# Product brief: water-jet dough-scoring robot

**Who and why**
- Industrial bakeries score proofed dough with blades. Blades drag, clog and can leave metal in the bread.
- We want a robot that scores with thin water jets: a six-axis arm with a cutting head, its controller and its water supply.
- Volume: 20 a year.

**Work**
- Trays carry eight dough pieces in a row at 75 mm centres; one stroke scores the row.
- Cuts within ±1 mm of the programmed line.
- Jet pressure adjustable from 3 to 10 bar; jets start and stop without dribbling.
- Bakers take the head off for cleaning without tools.

**Arm**
- Payload 50 kg on a flange to ISO 9409-1-100-6-M8, so that customers can fit other tools.
- Reach to the wrist at least 1.8 m, through a full turn about the vertical.
- Axis speeds, from the floor up: 175, 175, 175, 250, 250 and 355°/s.

**Site**
- Concrete floor; controller and water supply stand against a wall.
- Together these two take at most 2.0 × 1.0 m of floor and 1.8 m of height, without cables and pipes.
- At least 0.5 m free between the head's sweep and the controller.
- Heaviest single lift 700 kg.
- Supply 400 V three-phase, fused at 16 A; working power 3 kW. Mains water.
- Flour dust, splashes, wet floors.

**Safety and hygiene**
- Emergency stop to ISO 13849-1, category 3, performance level d; power returns only after a reset.
- Isolator and stop button 0.6 to 1.7 m above the floor.
- A mechanical limit on the first axis that stops 50 kg at full reach and speed.
- Water fit for drinking, with no way back into the mains (EN 1717).

**Our shop**
- We weld, machine, cut sheet, paint and assemble. Suppliers offer castings, forgings, mouldings, extrusions, gears, springs, circuit boards, heat treatment and printed parts.

## Design

**What the jets ask, and what the payload asks**

Eight jets of 0.25 mm have 0.39 mm² between them. At 10 bar water leaves at √(2 × 10⁶ / 1000) = 45 m/s, so with a discharge factor of 0.62 they pass 0.65 l/min and push back with about 0.5 N. Scoring hardly loads the arm. The 50 kg payload at full stretch sizes it.

**One stand for controller and water**

Two floor-standing units would fit the width. But the cabinet needs 1.1 m of height for its contents, and on the floor its isolator would sit at 530 mm, under the limit. I put both on one welded stand, 1600 × 780 mm and 450 high. That brings the isolator to 980 mm and the stop button to about 1465. It also leaves room under the water unit for a standard crate that catches the tank's overflow.

The stand is 304 square tube, 40 × 2, sawn and welded, because the floor is wet. The cabinet is 2 mm DC01 sheet, laser-cut, bent and powder-coated.

**Keeping flour out of the electronics**

Fans blowing through the whole cabinet would fill it with flour. A partition splits it instead. Boards and switchgear sit in the closed front. Transformer, braking resistor and heat-sink fins sit behind, where two fans of 160 m³/h move the air. Bare openings would let them draw flour over the hot resistor, so a steel hood with a filter mat, open only at its foot, covers each fan and each of the four intakes. At free flow the braking resistor's 400 W warms that air by about 4 K; transformer and amplifier add their losses and grilles and mats cut the flow, so it must be measured.

**An arm that J2 can hold**

The lower arm is 870 mm, the elbow's offset 170 and the forearm 1016. With J2 set 150 ahead of J1, the wrist reaches 150 + 870 + √(170² + 1016²) = 2050 mm.

Stretched level, with estimated masses and the payload's centre in the flange's face, J2 holds (85 × 0.40 + 87 × 0.88 + 25 × 1.44 + 30 × 1.92 + 50 × 2.08) × 9.81 = 3.02 kN m. Its 30 N m motor gives 30 × 129 × 0.8 = 3.10 kN m. Only some 70 N m is in hand, and that settles two choices:

- Motors for J5 and J6 at the wrist would add over 100 N m. They stay behind the elbow and drive through two nested shafts and mitre gears.
- The forearm's tube holds about 2.8 dm³ of metal. In iron it would weigh some 12 kg more and add over 150 N m. Forearm and elbow casing are therefore aluminium A356.

Base, turret, lower arm and wrist pieces are cast iron. At 20 sets a year all of these are sand castings, with 1.5° of draft as a rule and 3 mm of stock on most machined faces. Even if J2's whole peak of 7.84 kN m acted at the lower arm's upper cable port, the section's modulus of roughly 115 cm³, with the port cut out, would keep the nominal stress to about 70 MPa. The peak at the port's rim has still to be worked out and set against the iron's fatigue limit.

**Six drives**

Each joint has a bought cycloidal reducer whose own main bearings carry the next link.

| Axis | Motor speed at rated axis speed | Continuous / peak torque |
|---|---|---|
| J1 | 3864 rpm | 1960 / 4900 N m |
| J2 | 3763 | 3096 / 7840 |
| J3 | 3529 | 1162 / 3062 |
| J4 | 2983 | 229 / 687 |
| J5 | 3758 | 245 / 612 |
| J6 | 3728 | 202 / 605 |

All motors are good for 4000 rpm, and the drag of J4 and J5 on the wrist motors adds under 100 rpm. J3 needs (25 × 0.57 + 30 × 1.05 + 50 × 1.21) × 9.81 = 1.04 kN m. J5 holds 50 kg up to 245 / 490 = 0.5 m from its axis, less the wrist's own weight.

J1's reducer is hollow, so cables rise through its middle, and a 25:95 spur pair drives it from the side. The spur gears are 16MnCr5, hobbed, case-hardened and ground on their fits.

The inner wrist shaft is 12 mm thick and turns at 3700 rpm. Over its free 0.91 m it would whirl near 1700 rpm. A needle bearing at mid-length cuts the longest span to about 0.5 m and lifts that to some 5800.

**A full turn, and still a hard stop**

A fixed block would cost travel: half the lug and half the block make 38 mm at a radius of 257, so 8.5° at each end. I let the turret's lug push a steel slider along a trough in the base. After 45 mm, 1.5° past the half turn, a tube of 35 × 3 meets the trough's end and folds.

The stretched arm brings about 3 kJ. The tube should take 58 kN × 45 mm = 2.6 kJ and slider friction the rest. The fold force is an estimate still to be tested.

**Water from mains to dough**

A float valve fills an open tank; its outlet ends about 30 mm over the overflow's crest. A 2 l/min plunger pump feeds a 5 micron filter and a regulator of 2 to 12 bar. The spare bar or two covers the 1 bar check valve in each nozzle. A relief valve opens at 13 bar.

The valve sits on the head, not at the pump, so no long hose has to fill or relax at each cut. The check valves keep the head full. A throttled return from the arm's base keeps the supply line fresh up to there.

The head is a welded 304 bar on a stem, held in its socket by one ball-lock pin.

**Cables and hoses on the moving joints**

Three cables run from the cabinet to the base, split into J1 and J2 power, J3 to J6 power, and signals. With the two hoses they follow the wall's foot and then run straight out to the arm. There, feet and trolleys would catch them, so two covers of 4 mm stainless sheet lie over them, each 980 long and 33 high with ramps of 15°. They lie loose, to be lifted for cleaning; if trolleys shift them on the wet floor, they need rubber strips beneath. Above J1 the bundle makes one loop past J2, 1040 mm long, and one past J3, 1120 mm. Split rubber plugs drawn tight by bands hold its ends. Hose and valve lead are coiled round forearm and head: four windings for J4, three for J6.

**Power and stopping**

A 7.5 kVA transformer feeds 200 V servos and draws 7500 / (√3 × 400) = 10.8 A. It weighs 62 kg, so it stands over the cabinet's rear plinth.

Two channels each hold a force-guided relay and a contactor, and the contactors lie in series. A reset works only if all four have dropped.

**Assembly and service**

Except on J4, dowels are pressed into each reducer while it lies bare, so no pressing force crosses its bearings. J4's case dowel goes in once the forearm is on, so the case must be backed up then. Turret, J1 reducer and base are joined first and set on the anchored floor plate. Lower arm, elbow and wrist follow, then harness, grease, head and floor covers. Each gear room has a nipple and an outlet plug. The crush tubes are renewed after a crash.

**Check against the brief**

- Eight cuts at 75 mm: met.
- ±1 mm: to be tested. J1's spur backlash gives 0.16 / 142.5 / 34.86 × 2430 = 0.08 mm at the nozzles, but each arc minute lost in its reducer costs 0.7 mm, so the lost motion of all six axes must be added up first.
- 3 to 10 bar: the regulator's 2 to 12, less 1 in the check valves, leaves 1 to 11; met. Clean start and stop: to be tested.
- Head off without tools: one pin, the hose and the valve's lead; to be tried with bakers.
- Flange: six M8 on a 100 mm circle; met. 50 kg: to be tested. At full stretch J2 holds it with 2% in hand, on estimated masses without cables and hoses, if its centre lies in the flange's face. With the centre 0.15 m further out nothing is left, so for longer tools this is missed at full reach. J2 needs a spring balancer, sized with cables, hoses and the longest tool; it adds to the lift, and its room beside J1's motor and the cable loop must still be checked. J4's main bearing is also close: an estimated 1670 N m in a fast J3 ramp, of 1764 allowed; for longer tools the controller slows that ramp.
- Reach 2050 mm for 1800, axis speeds with at most 3864 of 4000 rpm, and full turn by ±180°: met. Level with the stand, the arm would hit a wall that runs on past it. So J1 stands 2520 + 500 = 3020 mm in front of the wall's line, which leaves 0.5 m free there too.
- Floor and height: 1640 × 830 mm over feet and crate, 1603 high, within 2000 × 1000 and 1800; met. The water filter hangs on the wall beside it, up to 0.6 m further along. If the buyer counts it in, the width is 2.26 m, and it must move 0.26 m closer.
- Gap to the sweep: pointed straight out, the head sweeps 2445 mm; turned corner first, about 2520. J1 stands 3050 to the left of the stand's corner and 2200 in front of it, so √(3050² + 2200²) − 2520 leaves some 1200; met. No sector is barred, since the robot cables come down within 0.2 m of the wall, outside the sweep. The mains, cell and pendant cables climb the wall some 0.5 m beyond the stand; if it ends sooner, they must climb behind the cabinet instead, and robot cables and hoses need floor covers along the wall's line too.
- Heaviest lift: the arm, an estimated 570 kg; to be weighed.
- Concrete floor: the pull on the plate's four anchors has to be worked out, and the slab's strength and thickness asked of the buyer.
- 16 A: 10.8 continuously, but a ramp takes 60 A from the 283 V link, or 283 × 60 / (√3 × 400) = 25 A from the mains for 0.4 s; to be tested with a slow fuse. It must also bear the transformer's inrush, or a limiter is needed. 3 kW working power: to be measured.
- Dust and splashes: closed front; to be tested. Behind it, hoods with filter mats keep splashes out and flour off the hot resistor, where it could start a fire. What still passes them, and the resistor's heat with clogged mats, must be measured. The mats must be changed as they fill, and the hoods end 662 mm behind the stand's front edge, so only 820 − 662 = 158 mm are left to the wall for that; to be tried, or else the mats must draw out sideways. Painted castings and hose coils near the dough are harder to clean than bare stainless. This stays open: they need washable covers, and the buyer must say whether those suffice.
- Stop: category 3 structure, but level d is missed: buttons, fence and enabling switch in series can hide one stuck contact. Each needs its own pair of inputs on the stop board, whose circuit has to be worked out and then validated.
- Control heights: 980 and about 1465 mm, within 600 to 1700; met.
- J1 limit: missed. Even with the motor off there is almost no margin, on a fold force still to be tested. A motor still driving at its peak would add about 0.9 kJ, which isn't covered. Against its 4.9 / 0.257 = 19 kN, and with a tenth off the guessed 58 kN, the tube must fold 3000 / (52 − 19) = 91 mm, so tube, trough and lug must be longer. The base must grow with them, or the trough would cover two of its bolts; the sizes of all four have to be worked out.
- Mains protection: an air gap of 24 mm over the spilling overflow; to be certified. Drinking water: to be certified. The filter's cross and the gauge's stem touch the water too, so they are stainless and not brass.

The model that follows doesn't have the longer J1 stop, the J2 balancer or the stop board's new inputs. Release waits for these three and for the open points above.

design.py (build123d, millimetres) builds the pieces and their assembly, and ends with product, the parts list, where each made piece names the folder of its shop programs. Part 1 of 10:

FILE: design.py
"""Water-jet dough scorer: controller and water unit on their stand, and the six-axis arm with its cutting head."""
import math
from bisect import bisect
from functools import cache
from itertools import accumulate
from types import SimpleNamespace as Size

from build123d import *
from build123d.topology import SkipClean


# ---------------------------------------------------------------- The stand
STAND = Size(x=1600, y=780, z=450, tube=40, wall=2, r=3, cross=(100, 800, 900), legs=(20, 800, 1580))
FOOT_H, FOOT_NUT, FOOT_PLATE = 35, Size(up=4, t=8, flats=24), Size(t=16, thread=16)
FOOT_TOP = FOOT_H + FOOT_NUT.up + FOOT_NUT.t
LUG = Size(l=60, w=40, t=5, slot=(20, 9), screws=600)  # the cabinet is bolted to four of these
SEAT_PLATE = Size(x=100, y=130, t=5, at=(970, 1510))

# ---------------------------------------------------------------- The controller; u runs along x from its middle
CAB = Size(mid=445, w=752, front=58, back=600, floor=470, top=1550, t=2, margin=30, plinth=(40, 20), plinths=(90, 500), eyes=326, eye_y=350)
LIFTING_BAR = Size(w=30, t=20)  # takes the eyes' pull to both side walls
DOOR = Size(w=736, face=30, deep=24, bottom=475, crease=1245, lean=19, slope=320, opens=190, hinges=(550, 1170), lock=(323, 1089), isolator=(281, 980), clips=((-224, 1062), (-121, 1062), (110, 1095)))
GASKET = Size(t=6, w=16, out=4, notch=96)  # the door's rim presses it in by a third
LOCK_RAMP = Size(w=10, h=100, angle=20)
PANEL = Size(w=670, h=282, v=158, t=2, key=(-10, 233), buttons=((140, 233), (172, 233)), lamps=((204, 233), (230, 233)), stop=(284, 233), disc=60, disc_t=0.5)
BRIGHT_PLATE = Size(w=298, h=255, at=(-179, 160), t=1.5, screws=(262, 230), third=44)
BLANK = Size(w=54, h=56, at=(60, 228), screws=42)
CARD_COVER = Size(w=74, h=180, at=(287, 110), deep=14, wall=2.5, screws=150)
HOOK = Size(d=6, w=60, at=(96, 137), out=26, up=38, bend=9)
ISOLATOR = Size(w=100, t=12, dial=74, neck=30, knob=52, box=72, deep=85)
HATCH = Size(w=130, h=76, at=((300, 1060), (300, 860)), screws=110)
BLANKING_SCREW = (420, 1450)  # shuts a spare thread in the left wall
# On the left wall, as (y, z): mains, power to J1 and J2, robot signals, the cell's fence and tray sensor, power to J3 to J6, teach pendant
GLANDS = ((170, 540), (240, 540), (310, 540), (310, 610), (240, 610), (170, 610))
PUMP_GLAND = (330, 540)  # on the right wall
REAR = Size(w=620, h=980, z=990, lap=22, fans=((-160, 1300), (160, 1300)), fan_pitch=105, intakes=((-210, 640), (-70, 640), (70, 640), (210, 640)))
AIR_HOOD = Size(w=124, t=2, d=118, deep=60, mat=(4, 14), mouth=25)  # over each fan and intake; it is open from "mouth" below its middle
PARTITION = Size(y=390, flange=20, ways=((-320, 570), (210, 570), (90, 1190)), way=40)
WAY_CABLES = (((0, 10),), ((0, 10), (12, 7), (-11, 4)), ((0, 6), (10, 4)))  # place and diameter of each cable in the grommet of each way
EARTH_BAR = [(-260 + 30 * k, 510) for k in range(5)]  # studs for mains, door, the two power cables of the arm, and the pump
BEHIND_STUDS = [(0, 1200), *((100 + 30 * k, 900) for k in range(3))]  # for the rear cover, and the transformer's outlets, star point and frame
COVER_STUD, DOOR_STUD, TRAY_STUD = (0, 1150), (-20, 80), (1340, 640)
SINK = Size(at=(-140, 980), w=380, h=260, base=10, fin=50, fins=23, pitch=14, screws=(360, 220))
SINK_GASKET = Size(t=10, w=6, grip=2.1, gap=1)  # the base presses it aside by a quarter all round, and it covers its gap to the window
MODULE = Size(w=40, h=62, t=12, screws=52, pin=2, pins=[(8 * k, 16) for k in range(-2, 3)], at=[(u, v) for v in (-48, 48) for u in (-85, 0, 85)])
MAIN_MODULE = Size(**{**vars(MODULE), "w": 76, "pin": 3.5, "pins": [(14 * k, 16) for k in range(-2, 3)]})
AXIS_MODULES = [MAIN_MODULE] * 2 + [MODULE] * 4
RECTIFIER = Size(w=32, h=72, t=10, tabs=12, screws=60, at=(-170, 45))
BOARD_T, BOARD_CORNER, STACK = 2, 3, (MODULE.t, 30, 50)  # heights of the amplifier's three levels of standoffs
AMP_BOARD = Size(w=300, h=220, holes=[(u, v) for u in (-140, 0, 140) for v in (-100, 100)])
MAIN_BOARD = Size(w=160, h=140, holes=[(u, v) for u in (-72, 72) for v in (-62, 62)], at=(220, 1320))
STOP_BOARD = Size(w=150, h=110, holes=[(u, v) for u in (-67, 67) for v in (-47, 47)], at=(220, 1020))
STANDOFF, SUPPLY_AT, SUPPLY_SCREWS = Size(d=7.1, l=12), (-170, 1330), (117, 77)
SWITCHGEAR = Size(w=54, h=86, deep=85, screws=98, v=700, breaker=-250, contactors=(-140, -70, 40), secondary=130)
TRANSFORMER = Size(w=340, deep=160, h=290, y=500, feet=(280, 130), lug=(30, 40), stud=(145, 25))
RESISTOR = Size(w=60, h=220, t=30, at=(250, 800), screws=240)

# ---------------------------------------------------------------- The water unit
UNIT = Size(x=1230, y=370, w=590, deep=620, floor=597, band=690, top=1205, t=2, wall=3, screws=(707, 900, 1183))
RIVET_NUT = Size(d=9, neck=7.2, l=11, thread=6.5)  # M6 with a reduced head, as set
LOUVRE = Size(l=100, w=16, h=7, pitch=(125, 70), count=(4, 6))
PORT = Size(d=14, hex=19, blank=(1000, 672), unions=((1040, 672), (1076, 672), (1230, 650), (1290, 670)), gauge=(1230, 678), inlet=(1368, 672), out=30)
PIPE = Size(d=15, wall=1.5, socket=14, gap=12, corner=1578, rise=40, riser=900, wall_run=610)
TANK = Size(x=1125, y=525, w=280, deep=250, h=220, t=1.5, inlet=(70, 180), float_drop=30)  # the float holds the water 120 deep
TANK_PORTS = {"suction": (-100, 30), "drain": (-50, 30), "level": (-100, 65), "return": (-50, 185), "bypass": (0, 185)}
WASTE = Size(at=(1232, 435), d=42, flange=54, t=1.5, seal=1, l=30, flats=52, nut=6, pipe=35, bore=32, socket=14, crest=135)  # over the crate
THROTTLE, COCK = 0.7, Size(out=46, stem=22)
PUMP_AT, PUMP_FEET, MOTOR_FEET = (1400, 340), ((-35, -70), (35, -70)), [(i * 56, y) for i in (-1, 1) for y in (45, 135)]
PUMP_CRANK = Size(d=25, throw=34, l=92)
PUMP_PORTS = ((-136, 54), (-136, 88))  # suction and delivery, as (x, z)
RELIEF = Size(at=(-141, -56, 84), thread=12, l=70, spill=24, out=26)  # on the delivery gallery of the pump's head
FINE_FILTER_AT, REGULATOR_AT = (1060, 270), (1150, 150)
FINE_FILTER, REGULATOR = (90, 250, 220), (50, 80, 35, 44)  # diameter, height, height of the ports, knob
GAUGE_PORT = 60  # its height on the regulator
PUMP_CABLE, GAUGE_REACH = (1440, 600), 15
WALL_Y, FILTER = 820, Size(x=2105, y=750, top=800, head=70, ring=30, bowl=205, d=95, screws=56, t=3)
FILTER_GAUGE = Size(d=50, deep=24, high=45, flats=12, thread=9.73, pitch=0.907, l=9, at=(-42, 90))  # G1/8; before and behind the cartridge
FILTER_PORT = Size(z=-32, out=22, d=32, bore=10)
CRATE = Size(x=1338, y=270, w=400, l=600, h=320, wall=3, rim=12, grip=120, pips=(75, 130, 190))  # Euro container

# ---------------------------------------------------------------- Shop sizes
PITCH = {3: 0.5, 4: 0.7, 5: 0.8, 6: 1, 8: 1.25, 10: 1.5, 12: 1.75, 16: 2, 20: 2.5}
CLEAR = {3: 3.4, 4: 4.5, 5: 5.5, 6: 6.6, 8: 9, 10: 11, 12: 13.5, 16: 17.5, 20: 22}
CAP_HEAD = {3: 5.5, 4: 7, 5: 8.5, 6: 10, 8: 13, 10: 16, 12: 18, 16: 24, 20: 30}  # ISO 4762
BUTTON_HEAD = {3: (5.7, 1.65), 4: (7.6, 2.2), 5: (9.5, 2.75), 6: (10.5, 3.3)}  # ISO 7380
HEX_KEY = {3: 2.5, 4: 3, 5: 4, 6: 5, 8: 6, 10: 8, 12: 10, 16: 14, 20: 17}
NUT = {4: (7, 3.2), 5: (8, 4.7), 6: (10, 5.2), 8: (13, 6.8), 12: (18, 10.8)}  # ISO 4032
CLINCH = {4: (5.4, 7.9, 2), 5: (6.4, 8.7, 2)}  # shank, body, height
SUNK_HEAD = 2.24  # ISO 10642, times the thread
LEAD_IN, DRILL_POINT, PAD_CORNER = 0.5, 140, 10
DRAFT, STOCK = 1.5, 3  # of patterns; on faces that are machined
PRESSURE_ANGLE, BACKLASH, MITRE_BACKLASH = 20, 0.08, 0.15
SLIP, TIGHT, SNUG = 0.04, 0.02, 0.01  # off or on the shaft's diameter; snug is for ball bearings (k5, N7)
PIN = 4  # ISO 8752 cross pins
SEAL_RING_T = 1.5  # DIN 7603 A
O_RING = Size(cord=2, deep=1.5, wide=2.7)  # and its groove: squeezed by a quarter, filled to 78%
DOWEL_IN = 10  # how deep a clocking dowel sits in each of two pieces
DOWEL_POSITION = 0.02  # the zone of each hole, where two round dowels stand side by side
DIAMOND = Size(head=0.99, land=0.2, waist=0.7)  # the head of a dowel beside a pilot, in shares of its diameter
EARTH_STUD = Size(d=6, l=16, tag=0.8, reach=22, barrel=5)

# ---------------------------------------------------------------- The arm stands left of the cabinet, with all its sizes
ARM_AT, ARM_FACING = (-3050, -2200), -90
J2_AHEAD, J2_HIGH, LOWER_ARM, J4_HIGH, FOREARM, FLANGE_OUT = 150, 565, 870, 170, 1016, 175
RANGE = {"J1": (-180, 180), "J2": (-90, 135), "J3": (-160, 280), "J4": (-360, 360), "J5": (-125, 125), "J6": (-360, 360)}
POSE = {"J1": 0, "J2": 0, "J3": -15, "J4": 0, "J5": -75, "J6": 0}
FLOOR_PLATE = Size(w=700, t=30, corner=30, anchors=620, anchor=22)
FLOOR_COVER = Size(l=980, w=230, t=4, ramp=110, angle=15, across=34, start=405)  # two in a row over cables and hoses; the first starts that far from the base's connector plate

# Cycloidal reducers: z = 0 is the face that the case bears on, +z leads to the output. Bolt rings are (circle, count, thread, length).
# The geared inputs run in two ball bearings of the unit: (bore, diameter, width), at the two heights of "journals".
J1_RED = Size(spigot=300, sunk=30, flange=345, t=30, body=296, end=58, out=260, face=75, hollow=101, race=13, case=(322, 12, 12, 50), link=(204, 9, 16, 60), ratio=34.86, kg=55.6,
              dowel=10, bearing=(100, 125, 13), journals=(-27, 35))
J2_RED = Size(spigot=284, sunk=25, flange=328, t=30, body=282, end=85, out=245, face=100, hollow=52, race=13, case=(306, 16, 12, 50), link=(184, 12, 16, 60), ratio=129, kg=44.3, dowel=10, journals=())
J3_RED = Size(spigot=182, sunk=15, flange=221, t=20, body=180, end=58, out=160, face=70, hollow=42, race=7, case=(203, 12, 10, 40), link=(124, 12, 12, 45), ratio=121, kg=13.9, dowel=8, journals=())
# Forearm, wrist and 50 kg tilt J4 by 820 N m at rest and 1670 N m on J3's ramp of 0.4 s; this size bears 1764 N m, and 3528 in a stop.
J4_RED = Size(spigot=176, sunk=15, flange=222, t=20, body=182, end=54, out=160, face=68, hollow=51, race=6, case=(204, 12, 10, 40), link=(124, 8, 10, 90), ratio=32.54, kg=14.6,
              dowel=8, bearing=(50, 65, 7), journals=(-12, 35))
J5_RED = Size(spigot=110, sunk=12, flange=133, t=16, body=110, end=42, out=98, face=50, hollow=36, race=4, case=(123, 12, 5, 25), link=(80, 6, 8, 30), ratio=41, kg=3.8,
              dowel=5, bearing=(35, 47, 7), journals=(0, 33))
J6_RED = Size(**{**vars(J5_RED), "link": (80, 6, 8, 16), "ratio": 63})
LINK_FIRST, PILOT = 15, 5  # angle of the first output screw; how deep a carrier sits in its link
WRIST_PILOT = 4
INPUT_WEB = 8  # under the screw that draws an input gear onto its motor

# AC servo motors: z = 0 is the flange's face, +z the shaft. key: width, height above the shaft.
BIG_MOTOR = Size(w=174, t=18, pilot=114.3, circle=200, screw=12, length=40, shaft=32, out=58, collar=10, key=(10, 3), stack=175, brake=45, cap=45, plug=36, kg=33)
ELBOW_MOTOR = Size(w=130, t=14, pilot=110, circle=145, screw=8, length=30, shaft=24, out=50, collar=8, key=(8, 3), stack=150, brake=40, cap=40, plug=30, kg=17)
WRIST_MOTOR = Size(w=90, t=10, pilot=80, circle=100, screw=6, length=20, shaft=14, out=26, collar=6, key=(5, 2), stack=125, brake=35, cap=38, plug=22, kg=5.3)
MOTOR_PILOT_H, SOCKET_H = 5, 22

BASE = Size(x=535, y=550, foot=32, corner=45, bolts=450, bolt=20, spot=40, pad=76, clear=3, drum=(232, 196), deck=170, under=130, room=(205, 172), hole=74, boss=290, dowel=12, dowel_at=(197, 225), dowel_slot=13)
BASE_BOX = Size(back=-315, w=356, h=150, window=(296, 90), mid=72, screws=(326, 116))
# At the end of either half turn the turret's lug pushes the slider along its trough, and 1.5 degrees further on a crush tube meets the trough's end.
# The tube folds at about 58 kN over 45 mm (11 degrees), which with the slider's friction takes 3100 J: the stretched arm with 50 kg brings 3000 at full speed. A motor still driving at its peak adds some 900, which isn't covered. It is renewed after a crash.
J1_STOP = Size(at=-257, top=174, rib=(108, 348), trough=(56, 300), deep=45, drain=6, cover=12, slot=(38, 230), screw=(10, 30), rows=82, screws=(-150, -90, -45, 0, 45, 90, 150))
SLIDER = Size(w=55, l=70, play=0.5, nose=36, h=85, socket=6, glue=0.1)
CRUSH_TUBE = Size(d=35, wall=3, l=76, trigger=(8, 10))  # a cross hole near its end starts the first fold
STOP_LUG = Size(w=40, flank=12, tip=285, z=(190, 240, 300))  # w: at the slider's nose; z: underside, and top at tip and root
# Four eyes on the base lift the folded arm; the turret's lies over the weight of turret, reducer and base. Lower arm and elbow have plugged threads for an eye M12.
ARM_EYE = Size(d=16, l=27, collar=35, e=12, outer=63, inner=35, h=62)  # DIN 580 M16
LIFT = Size(base=(340, 480), turret=(36, 730), lower_arm=980, elbow=90, spot=40, pad=48, thread=12, deep=23)
CABLE_TUBE = Size(d=80, bore=70, foot=86, sunk=20, top=356)
J1_SEAT = BASE.deck - PILOT + J1_RED.face
J1_GEARS = Size(module=3, pinion=25, wheel=95, z=293, w=24, web=12, hub=146, pilot=110, screws=(128, 6, 8, 25), bore=92)
J1_CENTRES = J1_GEARS.module * (J1_GEARS.pinion + J1_GEARS.wheel) / 2
TURRET = Size(rim=185, skirt=352, r=196, top=348, room=153, ceiling=326, pad=352, lobe=46, j2_seat=65, j2_motor=-72, drum=178, wall=32)
SCREW_BOSS = Size(d=26, h=5)  # under the gear room's ceiling, so that the J1 motor's two inner threads stay blind
UPRIGHT = [(285, 62, 170, -85, 85, 3, 0), (346, 58, 218, -102, 96, 3, 0), (405, 54, 266, -86, 72, 3.5, 0), (470, 4, 306, -72, 58, 4.5, 0),
           (555, -28, 328, -68, 55, 6, 0), (743, -28, 328, -68, 55, 6, 0)]
# The lower arm's beam stands 40 off the reducers on its hubs: that leaves the J3 loop, 36 across, a lane of 51 beside the elbow's gear head and 59 beside its motors.
ARM = Size(inner=160, mid=244, wall=13, draft=5, hubs=(160, 115), seats=(200, 192), recess=(228, 156), faces=(303, 290), ports=(270, 660), port=56, cap_t=2, cap_lap=13)
# The bundle: each line's diameter, and its place as (radius, angle). A motor has its power cable and its encoder cable.
BUNDLE = {"J1": ((16, 26, 75), (6, 24, 33)), "J2": ((16, 26, -75), (6, 24, -33)), "J3": ((10, 13, -105), (6, 13, -148)), "J4": ((8, 13, -22), (6, 13, -62)), "J5": ((8, 0, 0), (6, 13, 148)),
          "J6": ((8, 13, 22), (6, 13, 62)), "head": ((10, 13, 105), (5, 13, 180))}  # to the head: hose and valve lead
# Each loop ends in split rubber plugs with a hole for every line; a worm-drive band draws the plug's collar 1 smaller, onto the lines.
CLAMP = Size(d=46, collar=18, lip=3, band=12, strip=0.7, squeeze=1, t=5)
PORT_BUSH = Size(d=ARM.port + 2, l=18, at=(-127, -108))
LOOP_GUIDE = Size(reach=195, half=42, high=50, rim=6, window=(-143, 50), screw=45, screws=(5, 6))  # under two of the J3 reducer's case screws
CABLE_BRACKET = Size(t=4, hole=76, half=84, heel=-124, nose=48, clear=1.5, gap=0.5)
ELBOW_BRACKET = Size(clamp=-175, r=36, heel=-67, half=40, screws=((-75, -28), (-75, 28)))
ARM_ROWS = [(-160, -160, 160, 200, 296, 6, 244), (10, -160, 160, 200, 296, 6, 244), (150, -140, 115, 200, 300, 4.5, 244), (300, -122, 62, 200, 308, 3.5, 244),
            (480, -110, 42, 200, 304, 3.2, 244), (670, -106, 62, 200, 292, 3.5, 244), (790, -113, 104, 200, 284, 5, 244), (860, -115, 115, 200, 284, 6, 244),
            (985, -115, 115, 200, 284, 6, 244)]
ELBOW = Size(j3_seat=95, j3_motor=-68, drum=116, back=-25, wall=20, j3_wall=26, front=150, room=72, lobe=41, lobe_end=73, barrel=113, ports=(55, 20), port_z=85, eye=120)
J2_PORTS, J3_PORTS, J1_PORT_Z = ((0, 112), (0, -112)), ((0, -76), (76, 0)), 285  # grease inlet and outlet
ELBOW_ROWS = [(-116, -116, 116, -64, 84, 6, 0), (6, -116, 116, -64, 84, 6, 0), (60, -92, 122, -62, 80, 5, 0), (115, -36, 130, -58, 70, 4, 0), (170, -10, 130, -50, 55, 3, 0)]
GEARBOX_ROWS = [(-36, 119, 221, -149, 149, 7, 0), (30, 118, 222, -149, 149, 5, 0), (78, 120, 220, -147, 147, 4.5, 0), (112, 128, 212, -118, 118, 3.5, 0), (140, 140, 200, -80, 80, 3, 0)]
REAR_GEARS = Size(module=2, pinion=30, wheel=66, w=14, j5=21, j4=50, hub=38, hub_l=12, shank=28, journal=75)  # j5, j4: where each wheel's teeth begin
REAR_CENTRES = REAR_GEARS.module * (REAR_GEARS.pinion + REAR_GEARS.wheel) / 2
J4_HEADS = -4  # where the heads of its through bolts sit in the carrier
J4_HUB = Size(d=50, shoulder=58, bore=32, key=(8, 3), bearing=66)
REAR_BEARING = Size(bore=25, race=29, d=38, w=20)  # NKI 25/20: its rollers let the hollow shaft float by 1 mm each way
FORK = Size(back=-150, flange=136, screws=(116, 8, 8, 30), pilot=60, relief=56, throat=48, cored=42, throat_end=-15, bearing=-50, j5_seat=-52, boss=68, nose=40, room=58, spigot=50, shoulder=54, end=72, nipple=-85, flat=36, outlet=38, dowel=6)
FORK_ROWS = [(-135, -46, 46, -38, 38, 2.5, 0), (-100, -44, 44, -35, 35, 3, 0), (-50, -44, 44, -35, 35, 3.5, 0), (-5, -44, 46, -35, 35, 3.5, 0), (36, -44, 46, -35, 35, 3.5, 0)]
TUBE = Size(root=ELBOW.front + J4_RED.face - WRIST_PILOT, tip=FOREARM + FORK.back, d=(176, 128, 94), wall=9, flange=16, bore=46, spigot=5)
HOLLOW_SHAFT = Size(d=28, tube=14, seat=25, nose=22, end=-33, sunk=0.5, second=66, joint=523, spigot=22, socket=30, tight=0.04)  # the press fit of its halves holds 150 N m, and carries 26
STEADY = Size(d=18, l=14)
# Two needle cups, 33 apart, carry the overhung J6 mitre gear: its 351 N at rated torque tilt the shaft by 0.0005 rad in them, and the front one takes 640 N, 1930 at the peak, of the 6200 that it bears.
THRUST_BEARING = Size(d=21, w=5, washer=1.5)  # takes the mitre gear's thrust of 90 N, 270 at the peak
THRUST_WASHER, END_SHIM = (12.2, 20, 1), (12.1, 18, 1)  # the washer only bears the shaft's weight; the shim is chosen at assembly for 0.2 of end play
BEARING_SLEEVE = Size(bore=46, throat=34, flange=5, play=0.1, feed=8)
INNER_SHAFT = Size(d=12, start=3)
COUPLING = Size(d=28, start=WRIST_MOTOR.collar + 1, end=18.8, pin=11)
BIG_MITRE = Size(module=2, teeth=22, face=7, back=50, hub=34, bore=HOLLOW_SHAFT.nose, pin=46)  # pinned behind the needle cup
J5_MITRE, J5_INPUT_END = Size(**{**vars(BIG_MITRE), "pin": 36}), 29
SMALL_MITRE = Size(module=1.5, teeth=18, face=6, back=28, hub=20, bore=INNER_SHAFT.d, pin=22)
MITRE_SHAFT_END = 13
CROSS_GEARS = Size(module=1.5, teeth=50, y=74.5, w=12, seat=15, collar=20, spacer=22, set_screw=47)
CROSS_CENTRES = CROSS_GEARS.module * CROSS_GEARS.teeth
WRIST = Size(j6_seat=112, boss=68, tube=24, inner=56, floor=74, lid=87, room=84, outer=54, lid_t=4, throat=31, pad=(100, 48, 72), pad_corner=14, screws=(24, 44), dowel=6,
             gasket=1, squeezed=0.8, inlet=(87, -12, 30), outlet=(0, 79, 52))
CHEEK = Size(face=FORK.j5_seat - J5_RED.face + WRIST_PILOT, t=22, d=122, eye=66, screw=(10, 30), counterbore=(18, 8))
TOOL_FLANGE = Size(d=125, circle=100, count=6, screw=8, dowel=8, recess=63, deep=6)  # ISO 9409-1-100-6-M8
BEARINGS = {6202: (15, 35, 11), 6205: (25, 52, 15), 6805: (25, 37, 7), 6810: (50, 65, 7)}
J1_SEAL, J5_SEAL, SHAFT_SEAL, ROOT_SEAL = (80, 100, 10), (50, 62, 5), (28, 40, 7), (28, 52, 7)  # DIN 3760 A
J5_BEARING = BEARINGS[6810]  # carries the wrist housing opposite its reducer, and floats on the fork's spigot
J5_BEARING_Y = FORK.end - J5_BEARING[2]
J5_SEAL_Y = J5_BEARING_Y - J5_SEAL[2] - 1
BONDED_SEAL = (10.7, 16, 1.5)  # under the head of each J4 output screw, which stands in the grease
HEAD = Size(flange=12, socket=50, reach=60, stem=30, sunk=38, pin=8, pin_at=42, bar=30, wall=4, top=145, length=600, nozzles=8, pitch=75, valve=80, bleed=285, cap=2)
BOSS = Size(d=16, l=14, way=6)
NOZZLE = Size(thread=10, length=12, d=13, out=15, bore=3, jet=0.25)  # eight of them pass 0.65 l/min at 10 bar
HOSE_BOSS, HOSE_EYE = Size(at=600, d=30, top=62), Size(d=22, rim=5, w=14, stud=10, ways=((-3, 10), (6, 5)))
# Hose and valve lead are coiled together between their clamps. A turn of the joint adds or takes one winding:
# on J4 the coil's radius goes from 84 to 140 over a forearm of 67, on J6 from 72 to 144 over a flange of 63.
# The J6 coil lies ahead of the tool flange, round the head's stem, where it clears the fork's flange and the forearm at both ends of J5.
J4_COIL, J6_COIL = Size(r=105, turns=4, start=350, pitch=48), Size(r=96, turns=3, start=180, pitch=17)

# ---------------------------------------------------------------- Features
ADD, CUT, KEEP = Mode.ADD, Mode.SUBTRACT, Mode.INTERSECT
WAYS = {"+X": (1, 0, 0), "-X": (-1, 0, 0), "+Y": (0, 1, 0), "-Y": (0, -1, 0), "+Z": (0, 0, 1), "-Z": (0, 0, -1)}
CENTRE = [(0, 0)]


def side(way, x=0, y=0, z=0, across=None):
    """A work plane through a point, looking the given way."""
    return Plane((x, y, z), WAYS[across or ("+Y" if "X" in way else "+X")], WAYS[way])


def ring(circle, count, first=0):
    """Points on a pitch circle."""
    turns = [math.radians(first + 360 * k / count) for k in range(count)]
    return [(circle / 2 * math.cos(a), circle / 2 * math.sin(a)) for a in turns]


def corners(w, h, x=0, y=0):
    return [(x + i * w / 2, y + j * h / 2) for i in (-1, 1) for j in (-1, 1)]


def chamfered(profile):
    """A profile's corners; a third number on one is its chamfer."""
    points = []
    for k, (r, z, *size) in enumerate(profile):
        for near in (profile[k - 1], profile[(k + 1) % len(profile)]) if size else ():
            share = size[0] / math.dist((r, z), near[:2])
            points.append((r + (near[0] - r) * share, z + (near[1] - z) * share))
        points += [] if size else [(r, z)]
    return points


def turn(profile, plane=Plane.XY, mode=ADD, rounds=()):
    """Revolves (radius, height) corners about the plane's normal; rounds: (corner's number, radius)."""
    with BuildSketch(Plane(plane.origin, plane.x_dir, -plane.y_dir)) as half:
        Polygon(*chamfered(profile), align=None)
        for k, radius in rounds:
            fillet(half.vertices().sort_by_distance(profile[k][:2])[0], radius)
    revolve(half.sketch, Axis(plane.origin, plane.z_dir), mode=mode)


def rod(d, z0, z1, plane=Plane.XY, at=CENTRE, mode=ADD, bore=0):
    with BuildSketch(plane.offset(z0)) as circles:
        with Locations(*at):
            Circle(d / 2)
            if bore:
                Circle(bore / 2, mode=CUT)
    extrude(circles.sketch, z1 - z0, plane.z_dir, mode=mode)


def block(w, h, z0, z1, plane=Plane.XY, at=CENTRE, mode=ADD, r=0):
    with BuildSketch(plane.offset(z0)) as outline:
        with Locations(*at):
            RectangleRounded(w, h, r) if r else Rectangle(w, h)
    extrude(outline.sketch, z1 - z0, plane.z_dir, mode=mode)


def prism(points, z0, z1, plane=Plane.XY, mode=ADD, r=0):
    with BuildSketch(plane.offset(z0)) as outline:
        Polygon(*points, align=None)
        if r:
            fillet(outline.vertices(), r)
    extrude(outline.sketch, z1 - z0, plane.z_dir, mode=mode)


def hexagon(flats, z0, z1, plane=Plane.XY, mode=ADD):
    prism(ring(flats / math.cos(math.pi / 6), 6), z0, z1, plane, mode)


def fold(plane, a, b, angle, t, r=None):
    """Bends a sheet that lies on the plane along its edge a to b (the metal is on the left), upward if the angle is positive.
    Gives the plane of the next wall: x along the bend from a, y from the bend's end back into the sheet, so that the wall lies at y < 0."""
    r, start, end = r or t, plane.from_local_coords(a), plane.from_local_coords(b)
    along = (end - start).normalized()
    edge = Plane(start, along, plane.z_dir)
    hinge = Axis(start + plane.z_dir * (t + r if angle > 0 else -r), along * (-1 if angle > 0 else 1))
    with BuildSketch(Plane(start, along, -edge.y_dir)) as cut_edge:
        Rectangle((end - start).length, t, align=Align.MIN)
    revolve(cut_edge.sketch, hinge, abs(angle))
    swing = Pos(hinge.position) * Location((0, 0, 0), hinge.direction, abs(angle)) * Pos(-hinge.position)
    return Plane(swing * edge.location)


def flange(plane, a, b, height, t, angle=90):
    """A plain flange on the edge a to b; its height is measured outside, from the sheet's far face."""
    wall, length = fold(plane, a, b, angle, t), math.dist(a, b)
    block(length, height - 2 * t, 0, t, wall, [(length / 2, t - height / 2)])
    return wall


def pan(w, h, depth, t, plane=Plane.XY):
    """A tray of these outside sizes, centred on the plane, with a flange on each edge and relieved corners. Gives the flanges' planes."""
    x, y, gap = w / 2 - 2 * t, h / 2 - 2 * t, t
    block(2 * x, 2 * (y - gap), 0, t, plane)
    block(2 * (x - gap), 2 * y, 0, t, plane)
    edges = [((gap - x, -y), (x - gap, -y)), ((x, gap - y), (x, y - gap)), ((x - gap, y), (gap - x, y)), ((-x, y - gap), (-x, gap - y))]
    return [flange(plane, a, b, depth, t) for a, b in edges]


def cut(kind, d, depth, at=CENTRE, top=0, inner=0):
    """One machined feature under a work plane. face: the stock above "top", to "depth" high; pad: the same, d = (w, h); edge: a side face, d = (cutter, length); pocket, bore (a fit);
    spigot: what lies round "inner"; back: the same behind a flange; hole, sunk (countersunk for ISO 10642), tap, ream; deep bore: a cored hole, drilled out and bored; trough: a cast pocket, d = (w, h);
    slot: a drilled hole milled out for a dowel, d = (length, width), pointing at the plane's origin.
    inner of a face, pocket or bore: the opening that is there already."""
    return Size(kind=kind, d=d, depth=depth, at=at, top=top, inner=inner)


def machine(blank, work):
    """Takes the machined features off the piece; work: (plane, features) for each side."""
    holes, point = [], math.tan(math.radians(90 - DRILL_POINT / 2))
    for plane, features in work:
        for f in features:
            with BuildPart(mode=Mode.PRIVATE) as tool:
                r = 0 if f.kind in ("pad", "edge", "trough", "slot") else f.d / 2
                if f.kind == "pad":
                    block(*f.d, 0, f.depth, r=PAD_CORNER)
                elif f.kind == "edge":
                    block(*f.d, -f.depth, 0)
                elif f.kind == "face":
                    rod(f.d, 0, f.depth)
                elif f.kind == "back":
                    rod(f.d, -f.depth, 0, bore=f.inner)
                elif f.kind == "trough":
                    block(*f.d, -f.depth, LEAD_IN, r=PAD_CORNER)
                elif f.kind == "slot":
                    with BuildSketch(Plane.XY.offset(-f.depth)) as oblong:
                        SlotOverall(*f.d, rotation=math.degrees(math.atan2(*f.at[0][::-1])))
                    extrude(oblong.sketch, f.depth + LEAD_IN)
                elif f.kind == "sunk":
                    core, head = CLEAR[f.d] / 2, SUNK_HEAD * r
                    turn([(0, -f.depth), (core, -f.depth), (core, core - head), (head + LEAD_IN, LEAD_IN), (0, LEAD_IN)])
                elif f.kind in ("pocket", "deep bore"):
                    rod(f.d, -f.depth, LEAD_IN)
                elif f.kind == "bore":
                    turn([(0, -f.depth), (r, -f.depth), (r, -LEAD_IN), (r + 2 * LEAD_IN, LEAD_IN), (0, LEAD_IN)])
                elif f.kind == "spigot":
                    turn([(f.inner / 2, -f.depth), (r, -f.depth), (r, LEAD_IN), (f.inner / 2 - 2 * LEAD_IN, LEAD_IN), (f.inner / 2, -LEAD_IN)])
                elif f.kind == "hole":
                    turn([(0, -f.depth - r * point), (r, -f.depth), (r, LEAD_IN), (0, LEAD_IN)])
                else:
                    core, deep = pilot_hole(f)
                    turn([(0, -deep - core / 2 * point), (core / 2, -deep), (core / 2, -f.depth), (r, -f.depth), (r, LEAD_IN), (0, LEAD_IN)])
            placed = [plane * Pos(x, y, f.top) * tool.part.solid() for x, y in f.at]
            if f.kind in ("tap", "ream"):
                holes += placed
            else:
                with SkipClean():
                    blank = blank.cut(*placed)
    with SkipClean():
        add(blank.cut(*holes) if holes else blank, mode=Mode.REPLACE, clean=False)


def pilot_hole(f):
    """Diameter and depth of the hole that a tap or reamer follows."""
    return (round(f.d - PITCH[f.d] + 0.001, 1), f.depth + 2 * PITCH[f.d]) if f.kind == "tap" else (f.d - 0.2, f.depth + 1)


def drafted(shape, pull, *ends, draft=None):
    """The shape with each end (a work plane) cut to a shallow roof whose ridge lies on the parting, so that the pattern draws."""
    drop = 400 * math.tan(math.radians(draft or DRAFT))
    with BuildPart() as trimmed:
        add(shape)
        for end in ends:
            ridge = Plane(end.origin, WAYS[pull], Vector(WAYS[pull]).cross(end.z_dir))
            prism([(0, 0), (400, -drop), (400, 60), (-400, 60), (-400, -drop)], -400, 400, ridge, CUT)
    return trimmed.part


def turned(profile, plane=Plane.XY, rounds=()):
    with BuildPart() as piece:
        turn(profile, plane, rounds=rounds)
    return piece.part


def tooth_flank(module, teeth, backlash):
    """(radius, half angle of the tooth) at the root, the start of the involute, its middle and the tip."""
    pressure, pitch = math.radians(PRESSURE_ANGLE), module * teeth / 2
    base, root, tip = pitch * math.cos(pressure), pitch - 1.25 * module, pitch + module - 0.03
    involute = lambda a: math.tan(a) - a
    half = lambda r: (math.pi * module / 2 - backlash) / (2 * pitch) + involute(pressure) - involute(math.acos(min(base / r, 1)))
    start = max(base, root + 0.3 * module)
    return [(r, half(r)) for r in (root, start, (start + tip) / 2, tip)]


def cut_teeth(module, teeth, z0, z1):
    """Cuts involute spur teeth into the blank, one of them on +x."""
    flank, step = tooth_flank(module, teeth, BACKLASH), 2 * math.pi / teeth
    flank[0] = (flank[0][0], flank[0][1] + 0.12 * module / flank[0][0])
    one, other = ([(r * math.cos(a), r * math.sin(a)) for r, half in flank for a in [start + way * half]] for start, way in ((0, 1), (step, -1)))
    with BuildLine() as pitch:
        Polyline(one[1], one[0], other[0], other[1])
        ThreePointArc(*one[1:])
        ThreePointArc(*other[1:])
        Line(other[3], Vector(one[3][0], one[3][1]).rotate(Axis.Z, 360 / teeth))
    outline = Wire([Rot(0, 0, 360 * k / teeth) * edge for k in range(teeth) for edge in pitch.edges()])
    waste = Face(Wire.make_circle(flank[3][0] + 1), [outline])
    add(Solid.extrude(Pos(0, 0, z0) * waste, (0, 0, z1 - z0)), mode=CUT, clean=False)


def section(x, y0, y1, z0, z1, n, mid, slope, half_only):
    """The outline across X at x: y0 to y1 wide at height mid, z0 to z1 high. n: 2 an ellipse, 3 full, 6 nearly square; (above, below) if they differ. Both halves lean in from mid by slope, the draft."""
    y, half, edges = (y0 + y1) / 2, (y1 - y0) / 2, []
    for high, power in zip((z1 - mid, z0 - mid), n if isinstance(n, tuple) else (n, n)):
        if abs(high) < 1e-6:
            edges.append(Edge.make_line((x, y1, mid), (x, y0, mid)))
            continue
        lean = min(slope * abs(high), 0.6 * half)
        turns = [k * math.pi / 400 for k in range(401)]
        rise = [abs(math.sin(t)) ** (2 / power) if 0 < k < 400 else 0 for k, t in enumerate(turns)]
        fine = [Vector(x, y + (half - lean * r) * math.copysign(abs(math.cos(t)) ** (2 / power), math.cos(t)), mid + high * r) for t, r in zip(turns, rise)]
        run = [0, *accumulate((b - a).length for a, b in zip(fine, fine[1:]))]
        spots = [(bisect(run, s := run[-1] * k / 12) - 1, s) for k in range(1, 12)]
        points = [fine[0], *(fine[i] + (fine[i + 1] - fine[i]) * ((s - run[i]) / (run[i + 1] - run[i])) for i, s in spots), fine[-1]]
        ways = [Vector(0, -lean, way * high).normalized() * (run[-1] / 12) for way in (1, -1)]
        edges.append(Edge.make_spline(points, ways, parameters=list(range(13)), scale=False))
    return Wire([edges[half_only < 0], Edge.make_line((x, y0, mid), (x, y1, mid))] if half_only else edges)


def rounded(s, depth, how):
    """Rows that close the end s over depth: a "dome", a barrel about "y" or "z" (which narrows at its tip, for draft), or "flat" with an edge of that radius."""
    x, y0, y1, z0, z1, n, mid = s
    y, out = (y0 + y1) / 2, []
    for f in (0.12, 0.2, 0.3, 0.4, 0.5, 0.6, 0.7, 0.8, 0.87, 0.93, 0.97, 0.99, 1):
        fy, fz = {"dome": (f, f), "y": (1, f), "z": (f, 1 - (1 - f) ** 4 * 1.3), "flat": (1, 1)}[how]
        edge = abs(depth) * (1 - f) * (how == "flat")
        out.append((x + depth * (1 - math.sqrt(1 - f * f)), y + (y0 - y) * fy + edge, y + (y1 - y) * fy - edge, mid + (z0 - mid) * fz + edge, mid + (z1 - mid) * fz - edge, n, mid))
    return out


def even(rows):
    """Rows at even steps, on curves that pass through the given ones and never overshoot them: a loft through uneven sections bulges."""
    flat = [(*r[:5], *(r[5] if isinstance(r[5], tuple) else (r[5], r[5])), r[6]) for r in rows]
    steps = [math.hypot(b[0] - a[0], max(abs(v - u) for u, v in zip(a[1:5], b[1:5]))) for a, b in zip(flat, flat[1:])]
    rates = [[(v - u) / h for u, v in zip(a, b)] for a, b, h in zip(flat, flat[1:], steps)]
    slopes = [rates[0], *([2 * p * q / (p + q) if p * q > 0 else 0 for p, q in zip(a, b)] for a, b in zip(rates, rates[1:])), rates[-1]]
    out, count = [], min(max(round(sum(steps) / 15), 20), 40)
    for i in range(count):
        s, k = i * sum(steps) / (count - 1), 0
        while k < len(steps) - 1 and s > steps[k]:
            s, k = s - steps[k], k + 1
        t, h = s / steps[k], steps[k]
        r = [(1 + 2 * t) * (1 - t) ** 2 * a + t * (1 - t) ** 2 * h * p + t * t * (3 - 2 * t) * b + t * t * (t - 1) * h * q for a, b, p, q in zip(flat[k], flat[k + 1], slopes[k], slopes[k + 1])]
        out.append((*r[:5], (r[5], r[6]), r[7]))
    return out


def laid(rows, wall, start, end, past):
    rows = [(*r[:5], r[5] if len(r) > 5 else 2.5, r[6] if len(r) > 6 else (r[3] + r[4]) / 2) for r in rows]
    if wall:
        slope = lambda k, i: (rows[min(k + 1, len(rows) - 1)][i] - rows[max(k - 1, 0)][i]) / (rows[min(k + 1, len(rows) - 1)][0] - rows[max(k - 1, 0)][0])
        rows = [(r[0], *(r[i] + wall * math.hypot(1, slope(k, i)) * (1 if i % 2 else -1) for i in range(1, 5)), *r[5:]) for k, r in enumerate(rows)]
    for way, how in ((1, start), (-1, end)):
        first, rest = (rows[0], rows[1:]) if way > 0 else (rows[-1], rows[-2::-1])
        first = (first[0] + way * (wall if how else -past * bool(wall)), *first[1:])
        rows = ((rounded(first, way * max(how[0] - wall, 1), how[1]) if how else [first]) + rest)[::way]
    return even(rows)


def body(rows, wall=0.0, start=None, end=None, half_only=0, past=1.0, draft=1.5, at=Plane.XY):
    """A smooth solid along X through rows (x, y0, y1, z0, z1, n, mid); n and mid may be left off; mid = z0 (a flat bottom) is for solid bodies with square or dome ends only.
    start, end: (depth, "dome", "y", "z" or "flat") closes that end inside the first or last x, round or with an edge radius, and the next row lies further in than depth; None cuts it square and leaves it open.
    With wall: the room inside, which runs past an open end. half_only: 1 or -1 gives only what lies above or below mid; a room then reaches 1 past it, so that a half shell is the one less the other. at: where X, Y and Z lie."""
    rows = [(*r[:6], r[6] - half_only * bool(wall)) for r in laid(rows, wall, start, end, past)]
    near = [(rows[max(k - 1, 0)], rows[min(k + 1, len(rows) - 1)]) for k in range(len(rows))]
    steep = [min(math.hypot(1, max(abs(b[1] - a[1]), abs(b[2] - a[2])) / (b[0] - a[0])), 4) for a, b in near]
    return Solid.make_loft([at * section(*r, math.tan(math.radians(draft)) * s, half_only) for r, s in zip(rows, steep)])


# ---------------------------------------------------------------- Catalogue units
# grease nipple M6, DIN 71412 A, straight
GREASE_NIPPLE_D = 6  # thread, major diameter
GREASE_NIPPLE_DEEP = 5.5  # length of the thread
GREASE_NIPPLE_AF = 7  # hexagon, across flats
GREASE_NIPPLE_BODY = 3  # height of the hexagon
GREASE_NIPPLE_ANGLE = 0  # the head's lean from the thread's axis
GREASE_NIPPLE_Z = 3  # height at which the head's axis leaves the thread's
GREASE_NIPPLE_OUT = 0  # along the head's axis to its foot
GREASE_NIPPLE_HEAD = 6.5  # diameter of the head's bead, which the coupler grips


def make_grease_nipple_nipple():
    lean = math.radians(GREASE_NIPPLE_ANGLE)
    along = (math.sin(lean), 0, math.cos(lean))
    with BuildPart() as nipple:
        Cylinder(GREASE_NIPPLE_D / 2, GREASE_NIPPLE_DEEP, align=(Align.CENTER, Align.CENTER, Align.MAX))
        chamfer(nipple.edges().group_by(Axis.Z)[0], 0.6)
        with BuildSketch():
            RegularPolygon(GREASE_NIPPLE_AF / 2, 6, major_radius=False, rotation=30)  # a flat faces +x
        extrude(amount=GREASE_NIPPLE_BODY)
        with BuildSketch(Plane(origin=(0, 0, GREASE_NIPPLE_Z), x_dir=(along[2], 0, -along[0]), z_dir=(0, -1, 0))):  # half the head
            f = GREASE_NIPPLE_OUT
            Polygon((0, 0), (3, 0), (3, f), (2.45, f + 1.4), (2.45, f + 2.8), (GREASE_NIPPLE_HEAD / 2, f + 3.8), (GREASE_NIPPLE_HEAD / 2, f + 4.9), (1.6, f + 7.5), (0, f + 7.5), align=None)
        revolve(axis=Axis((0, 0, GREASE_NIPPLE_Z), along))
        with Locations(Plane(origin=(0, 0, GREASE_NIPPLE_Z), x_dir=(along[2], 0, -along[0]), z_dir=along).offset(GREASE_NIPPLE_OUT + 7.5)):
            Cylinder(1, 1, mode=Mode.SUBTRACT)
            with Locations((0, 0, -0.9)):
                Sphere(0.9)  # the ball that closes it
        with Locations((0, 0, -GREASE_NIPPLE_DEEP)):
            Cylinder(1.25, GREASE_NIPPLE_DEEP + GREASE_NIPPLE_Z, align=(Align.CENTER, Align.CENTER, Align.MIN), mode=Mode.SUBTRACT)
    return nipple.part


# levelling foot M16 x 80, base 80, 800 kg
LEVELLING_FOOT_M = 16  # thread diameter, M
LEVELLING_FOOT_PITCH = 2  # thread pitch
LEVELLING_FOOT_STUD = 80  # length of thread above the hexagon
LEVELLING_FOOT_D = 80  # base diameter
LEVELLING_FOOT_H = 35  # height from the floor to the hexagon's top
LEVELLING_FOOT_RIM = 5.2  # height of the base's rim
LEVELLING_FOOT_AF = 24  # hexagon for the spanner, across flats
LEVELLING_FOOT_HEX = 9  # height of the hexagon
LEVELLING_FOOT_BALL = 21  # ball diameter
LEVELLING_FOOT_PAD = 0  # thickness of the rubber pad under the base, 0 for none


def make_levelling_foot_stud():
    ball = LEVELLING_FOOT_PAD + 3 + LEVELLING_FOOT_BALL / 2 - LEVELLING_FOOT_H
    with BuildPart() as stud:
        Cylinder(LEVELLING_FOOT_M / 2, LEVELLING_FOOT_STUD, align=(Align.CENTER, Align.CENTER, Align.MIN))
        chamfer(stud.edges().sort_by(Axis.Z)[-1], LEVELLING_FOOT_PITCH * 0.6)
        with BuildSketch():
            RegularPolygon(LEVELLING_FOOT_AF / 2, 6, major_radius=False)
        extrude(amount=-LEVELLING_FOOT_HEX)
        with Locations((0, 0, ball)):
            Sphere(LEVELLING_FOOT_BALL / 2)
            Cylinder(LEVELLING_FOOT_BALL * 0.29, -LEVELLING_FOOT_HEX - ball, align=(Align.CENTER, Align.CENTER, Align.MIN))
    return stud.part

def make_levelling_foot_base():
    floor = -LEVELLING_FOOT_H
    ball = floor + LEVELLING_FOOT_PAD + 3 + LEVELLING_FOOT_BALL / 2
    top = ball + LEVELLING_FOOT_BALL * 0.24  # the socket closes over the ball and holds it
    with BuildPart() as base:
        with BuildSketch(Plane.XZ):
            with BuildLine():
                Polyline((0, floor + LEVELLING_FOOT_PAD), (LEVELLING_FOOT_D / 2, floor + LEVELLING_FOOT_PAD), (LEVELLING_FOOT_D / 2, floor + LEVELLING_FOOT_PAD + LEVELLING_FOOT_RIM), (LEVELLING_FOOT_BALL * 0.85, top - LEVELLING_FOOT_BALL * 0.2), (LEVELLING_FOOT_BALL * 0.72, top), (0, top), close=True)
            make_face()
        revolve(axis=Axis.Z)
        fillet(base.edges().filter_by(GeomType.CIRCLE).group_by(SortBy.RADIUS)[-1].sort_by(Axis.Z)[-1], LEVELLING_FOOT_RIM * 0.4)
        if LEVELLING_FOOT_PAD:  # the rubber pad, set in a little from the rim
            with Locations((0, 0, floor)):
                Cylinder(LEVELLING_FOOT_D / 2 - 1, LEVELLING_FOOT_PAD, align=(Align.CENTER, Align.CENTER, Align.MIN))
        with Locations((0, 0, ball)):
            Sphere(LEVELLING_FOOT_BALL / 2 + 0.1, mode=Mode.SUBTRACT)
    return base.part


CABINET_EYE = Size(d=12, l=20.5, collar=30, e=10, outer=54, inner=30, h=53)  # DIN 580 M12


def make_eye_bolt(e):
    wire = (e.outer - e.inner) / 2
    with BuildPart() as bolt:
        Cylinder(e.d / 2, e.l, align=(Align.CENTER, Align.CENTER, Align.MAX))
        chamfer(bolt.faces().sort_by(Axis.Z)[0].edges(), PITCH[e.d] * 0.6)
        # the collar rises as a cone into the ring
        Cylinder(e.collar / 2, 0.45 * e.e, align=(Align.CENTER, Align.CENTER, Align.MIN))
        with Locations((0, 0, 0.45 * e.e)):
            Cone(0.49 * e.collar, 0.28 * wire, 0.55 * e.e, align=(Align.CENTER, Align.CENTER, Align.MIN))
        with Locations(Location((0, 0, e.h - e.outer / 2), (90, 0, 0))):
            Torus(e.outer / 2 - wire / 2, wire / 2)
    return bolt.part


# emergency stop button 22 mm, 40 mm head, twist release, 2 NC
EMERGENCY_STOP_D = 22  # threaded body in the hole
EMERGENCY_STOP_COLLAR = 29.5  # collar diameter
EMERGENCY_STOP_COLLAR_H = 11  # collar height
EMERGENCY_STOP_HEAD = 40  # mushroom head diameter
EMERGENCY_STOP_HEAD_H = 19  # head height
EMERGENCY_STOP_RISE = 39  # head's top above the panel, without a key
EMERGENCY_STOP_TRAVEL = 5  # travel to the latch
EMERGENCY_STOP_KEY_D = 0  # lock barrel in the head, 0 for twist release
EMERGENCY_STOP_PANEL = 2  # panel thickness that it is drawn for
EMERGENCY_STOP_MAX_PANEL = 5  # thickest panel
EMERGENCY_STOP_NUT = 29  # fixing ring diameter
EMERGENCY_STOP_NUT_H = 6  # fixing ring height
EMERGENCY_STOP_DEEP = 47  # depth behind the panel's front, without solder tabs
EMERGENCY_STOP_BLOCK_W = 10  # width of one contact block
EMERGENCY_STOP_BLOCK_L = 38  # length of the contact blocks
EMERGENCY_STOP_BLOCKS = 2  # contact blocks side by side
EMERGENCY_STOP_SCREW = 5.5  # head of a terminal screw, turned from behind (0: solder tabs)
EMERGENCY_STOP_TERM_W = 0  # solder tab's width (0: screw terminals)
EMERGENCY_STOP_TERM_T = 0  # solder tab's thickness
EMERGENCY_STOP_TERM_L = 0  # solder tab's length


def make_emergency_stop_body():
    with BuildPart() as body:
        Cylinder(EMERGENCY_STOP_COLLAR / 2, EMERGENCY_STOP_COLLAR_H, align=(Align.CENTER, Align.CENTER, Align.MIN))
        fillet(body.edges().group_by(Axis.Z)[-1], 1.2)
        Cylinder(EMERGENCY_STOP_D / 2, EMERGENCY_STOP_MAX_PANEL + EMERGENCY_STOP_NUT_H + 2, rotation=(180, 0, 0), align=(Align.CENTER, Align.CENTER, Align.MIN))
        with Locations((0, 0, EMERGENCY_STOP_COLLAR_H)):
            Cylinder(0.41 * EMERGENCY_STOP_D + 0.15, 2 * EMERGENCY_STOP_TRAVEL + 2, mode=Mode.SUBTRACT)  # the head's stem slides here
    return body.part


def make_emergency_stop_head():
    with BuildPart() as head:
        with Locations((0, 0, EMERGENCY_STOP_RISE - EMERGENCY_STOP_HEAD_H / 2)):
            Cylinder(EMERGENCY_STOP_HEAD / 2, EMERGENCY_STOP_HEAD_H)
        fillet(head.edges().group_by(Axis.Z)[-1], 0.5 * EMERGENCY_STOP_HEAD_H)
        fillet(head.edges().group_by(Axis.Z)[0], 1.5)
        with Locations((0, 0, EMERGENCY_STOP_COLLAR_H - 0.8)):
            Cylinder(0.41 * EMERGENCY_STOP_D, EMERGENCY_STOP_RISE - EMERGENCY_STOP_COLLAR_H - 2, align=(Align.CENTER, Align.CENTER, Align.MIN))
        if EMERGENCY_STOP_KEY_D:
            with Locations((0, 0, EMERGENCY_STOP_RISE - 1)):
                Cylinder(EMERGENCY_STOP_KEY_D / 2, 5, align=(Align.CENTER, Align.CENTER, Align.MIN))
            with Locations((0, 0, EMERGENCY_STOP_RISE + 4)):
                Box(2, 0.55 * EMERGENCY_STOP_KEY_D, 6, mode=Mode.SUBTRACT)  # keyway
        else:
            with BuildSketch(Plane.XY.offset(EMERGENCY_STOP_RISE)):  # arrows that show the way to turn
                for a in (0, 120, 240):
                    SlotArc(CenterArc((0, 0), 0.19 * EMERGENCY_STOP_HEAD, a, 60), 0.035 * EMERGENCY_STOP_HEAD)
                    with Locations(Location((0.19 * EMERGENCY_STOP_HEAD * math.cos(math.radians(a)), 0.19 * EMERGENCY_STOP_HEAD * math.sin(math.radians(a)), 0), (0, 0, a + 30))):
                        RegularPolygon(0.07 * EMERGENCY_STOP_HEAD, 3)
            extrude(amount=-0.7, mode=Mode.SUBTRACT)
    return head.part


def make_emergency_stop_nut():
    with BuildPart() as nut:
        with Locations((0, 0, -EMERGENCY_STOP_PANEL - EMERGENCY_STOP_NUT_H / 2)):
            Cylinder(EMERGENCY_STOP_NUT / 2, EMERGENCY_STOP_NUT_H)
            with PolarLocations(EMERGENCY_STOP_NUT / 2, 12):
                Cylinder(0.05 * EMERGENCY_STOP_NUT, EMERGENCY_STOP_NUT_H, mode=Mode.SUBTRACT)
            Cylinder(EMERGENCY_STOP_D / 2, EMERGENCY_STOP_NUT_H, mode=Mode.SUBTRACT)
    return nut.part


def make_emergency_stop_contacts():
    top = -EMERGENCY_STOP_MAX_PANEL - EMERGENCY_STOP_NUT_H - 2
    with BuildPart() as contacts:
        with Locations((0, 0, top - 3)):
            Box(EMERGENCY_STOP_COLLAR, EMERGENCY_STOP_COLLAR, 6)  # coupling on the body's end
        fillet(contacts.edges().filter_by(Axis.Z), 2)
        with Locations((0, 0, (top - 6 - EMERGENCY_STOP_DEEP) / 2)):
            with GridLocations(EMERGENCY_STOP_BLOCK_W, 0, EMERGENCY_STOP_BLOCKS, 1):
                Box(EMERGENCY_STOP_BLOCK_W - 0.3, EMERGENCY_STOP_BLOCK_L, EMERGENCY_STOP_DEEP + top - 6)
        if EMERGENCY_STOP_SCREW:
            with GridLocations(EMERGENCY_STOP_BLOCK_W, EMERGENCY_STOP_BLOCK_L, EMERGENCY_STOP_BLOCKS, 2):
                with Locations((0, 0, 8 - EMERGENCY_STOP_DEEP)):
                    Box(4.5, 12, 4.5, mode=Mode.SUBTRACT)  # the wire goes in at the block's end
            with GridLocations(EMERGENCY_STOP_BLOCK_W, EMERGENCY_STOP_BLOCK_L - 10, EMERGENCY_STOP_BLOCKS, 2):
                with Locations((0, 0, -EMERGENCY_STOP_DEEP)):
                    Cylinder(EMERGENCY_STOP_SCREW / 2 + 0.5, 6, mode=Mode.SUBTRACT)
                with Locations((0, 0, 2.2 - EMERGENCY_STOP_DEEP)):
                    Cylinder(EMERGENCY_STOP_SCREW / 2, 2.4)  # terminal screw, sunk
                with Locations((0, 0, 1 - EMERGENCY_STOP_DEEP)):
                    Box(EMERGENCY_STOP_SCREW, 1, 1.6, mode=Mode.SUBTRACT)
        else:
            with Locations((0, 0, -EMERGENCY_STOP_DEEP - EMERGENCY_STOP_TERM_L / 2)):
                with GridLocations(EMERGENCY_STOP_BLOCK_W, EMERGENCY_STOP_BLOCK_L - 1.6 * EMERGENCY_STOP_TERM_W, EMERGENCY_STOP_BLOCKS, 2):
                    Box(EMERGENCY_STOP_TERM_W, EMERGENCY_STOP_TERM_T, EMERGENCY_STOP_TERM_L)
    return contacts.part


# panel key switch 22 mm, 3 positions, maintained, 5 NO
KEY_SELECTOR_SWITCH_BEZEL = 30  # bezel diameter
KEY_SELECTOR_SWITCH_RIM = 9  # bezel height above the panel
KEY_SELECTOR_SWITCH_FACE = 19  # diameter of the turning part in the bezel
KEY_SELECTOR_SWITCH_TALL = 42  # highest point above the panel
KEY_SELECTOR_SWITCH_DRAWN = 0
KEY_SELECTOR_SWITCH_PANEL = 2  # panel thickness that the nut is drawn for
KEY_SELECTOR_SWITCH_BLOCKS = 3  # contact blocks, side by side: one for each stop channel, one for the pendant's reset key
KEY_SELECTOR_SWITCH_PITCH = 10  # from block to block
KEY_SELECTOR_SWITCH_DEPTH = 45  # depth behind the panel's front, without wires


def make_key_selector_switch_head():
    with BuildPart() as head:
        with Locations((0, 0, KEY_SELECTOR_SWITCH_RIM / 2)):
            Cylinder(KEY_SELECTOR_SWITCH_BEZEL / 2, KEY_SELECTOR_SWITCH_RIM)
        chamfer(head.edges().group_by(Axis.Z)[-1], 1.5)
        with Locations((0, 0, -8)):
            Cylinder(11, 16)  # M22 barrel through the panel
        with Locations((0, 11.5, -0.4 * KEY_SELECTOR_SWITCH_PANEL)):
            Box(3, 2.4, 0.8 * KEY_SELECTOR_SWITCH_PANEL)  # lug that sits in the hole's notch
        with Locations((0, 0, KEY_SELECTOR_SWITCH_RIM / 2 + 1)):
            Cylinder(KEY_SELECTOR_SWITCH_FACE / 2 + 0.15, KEY_SELECTOR_SWITCH_RIM - 2, mode=Mode.SUBTRACT)  # pocket for the turning part
        with Locations((0, 0, -9)):
            Cylinder(8, 14, mode=Mode.SUBTRACT)
    return head.part
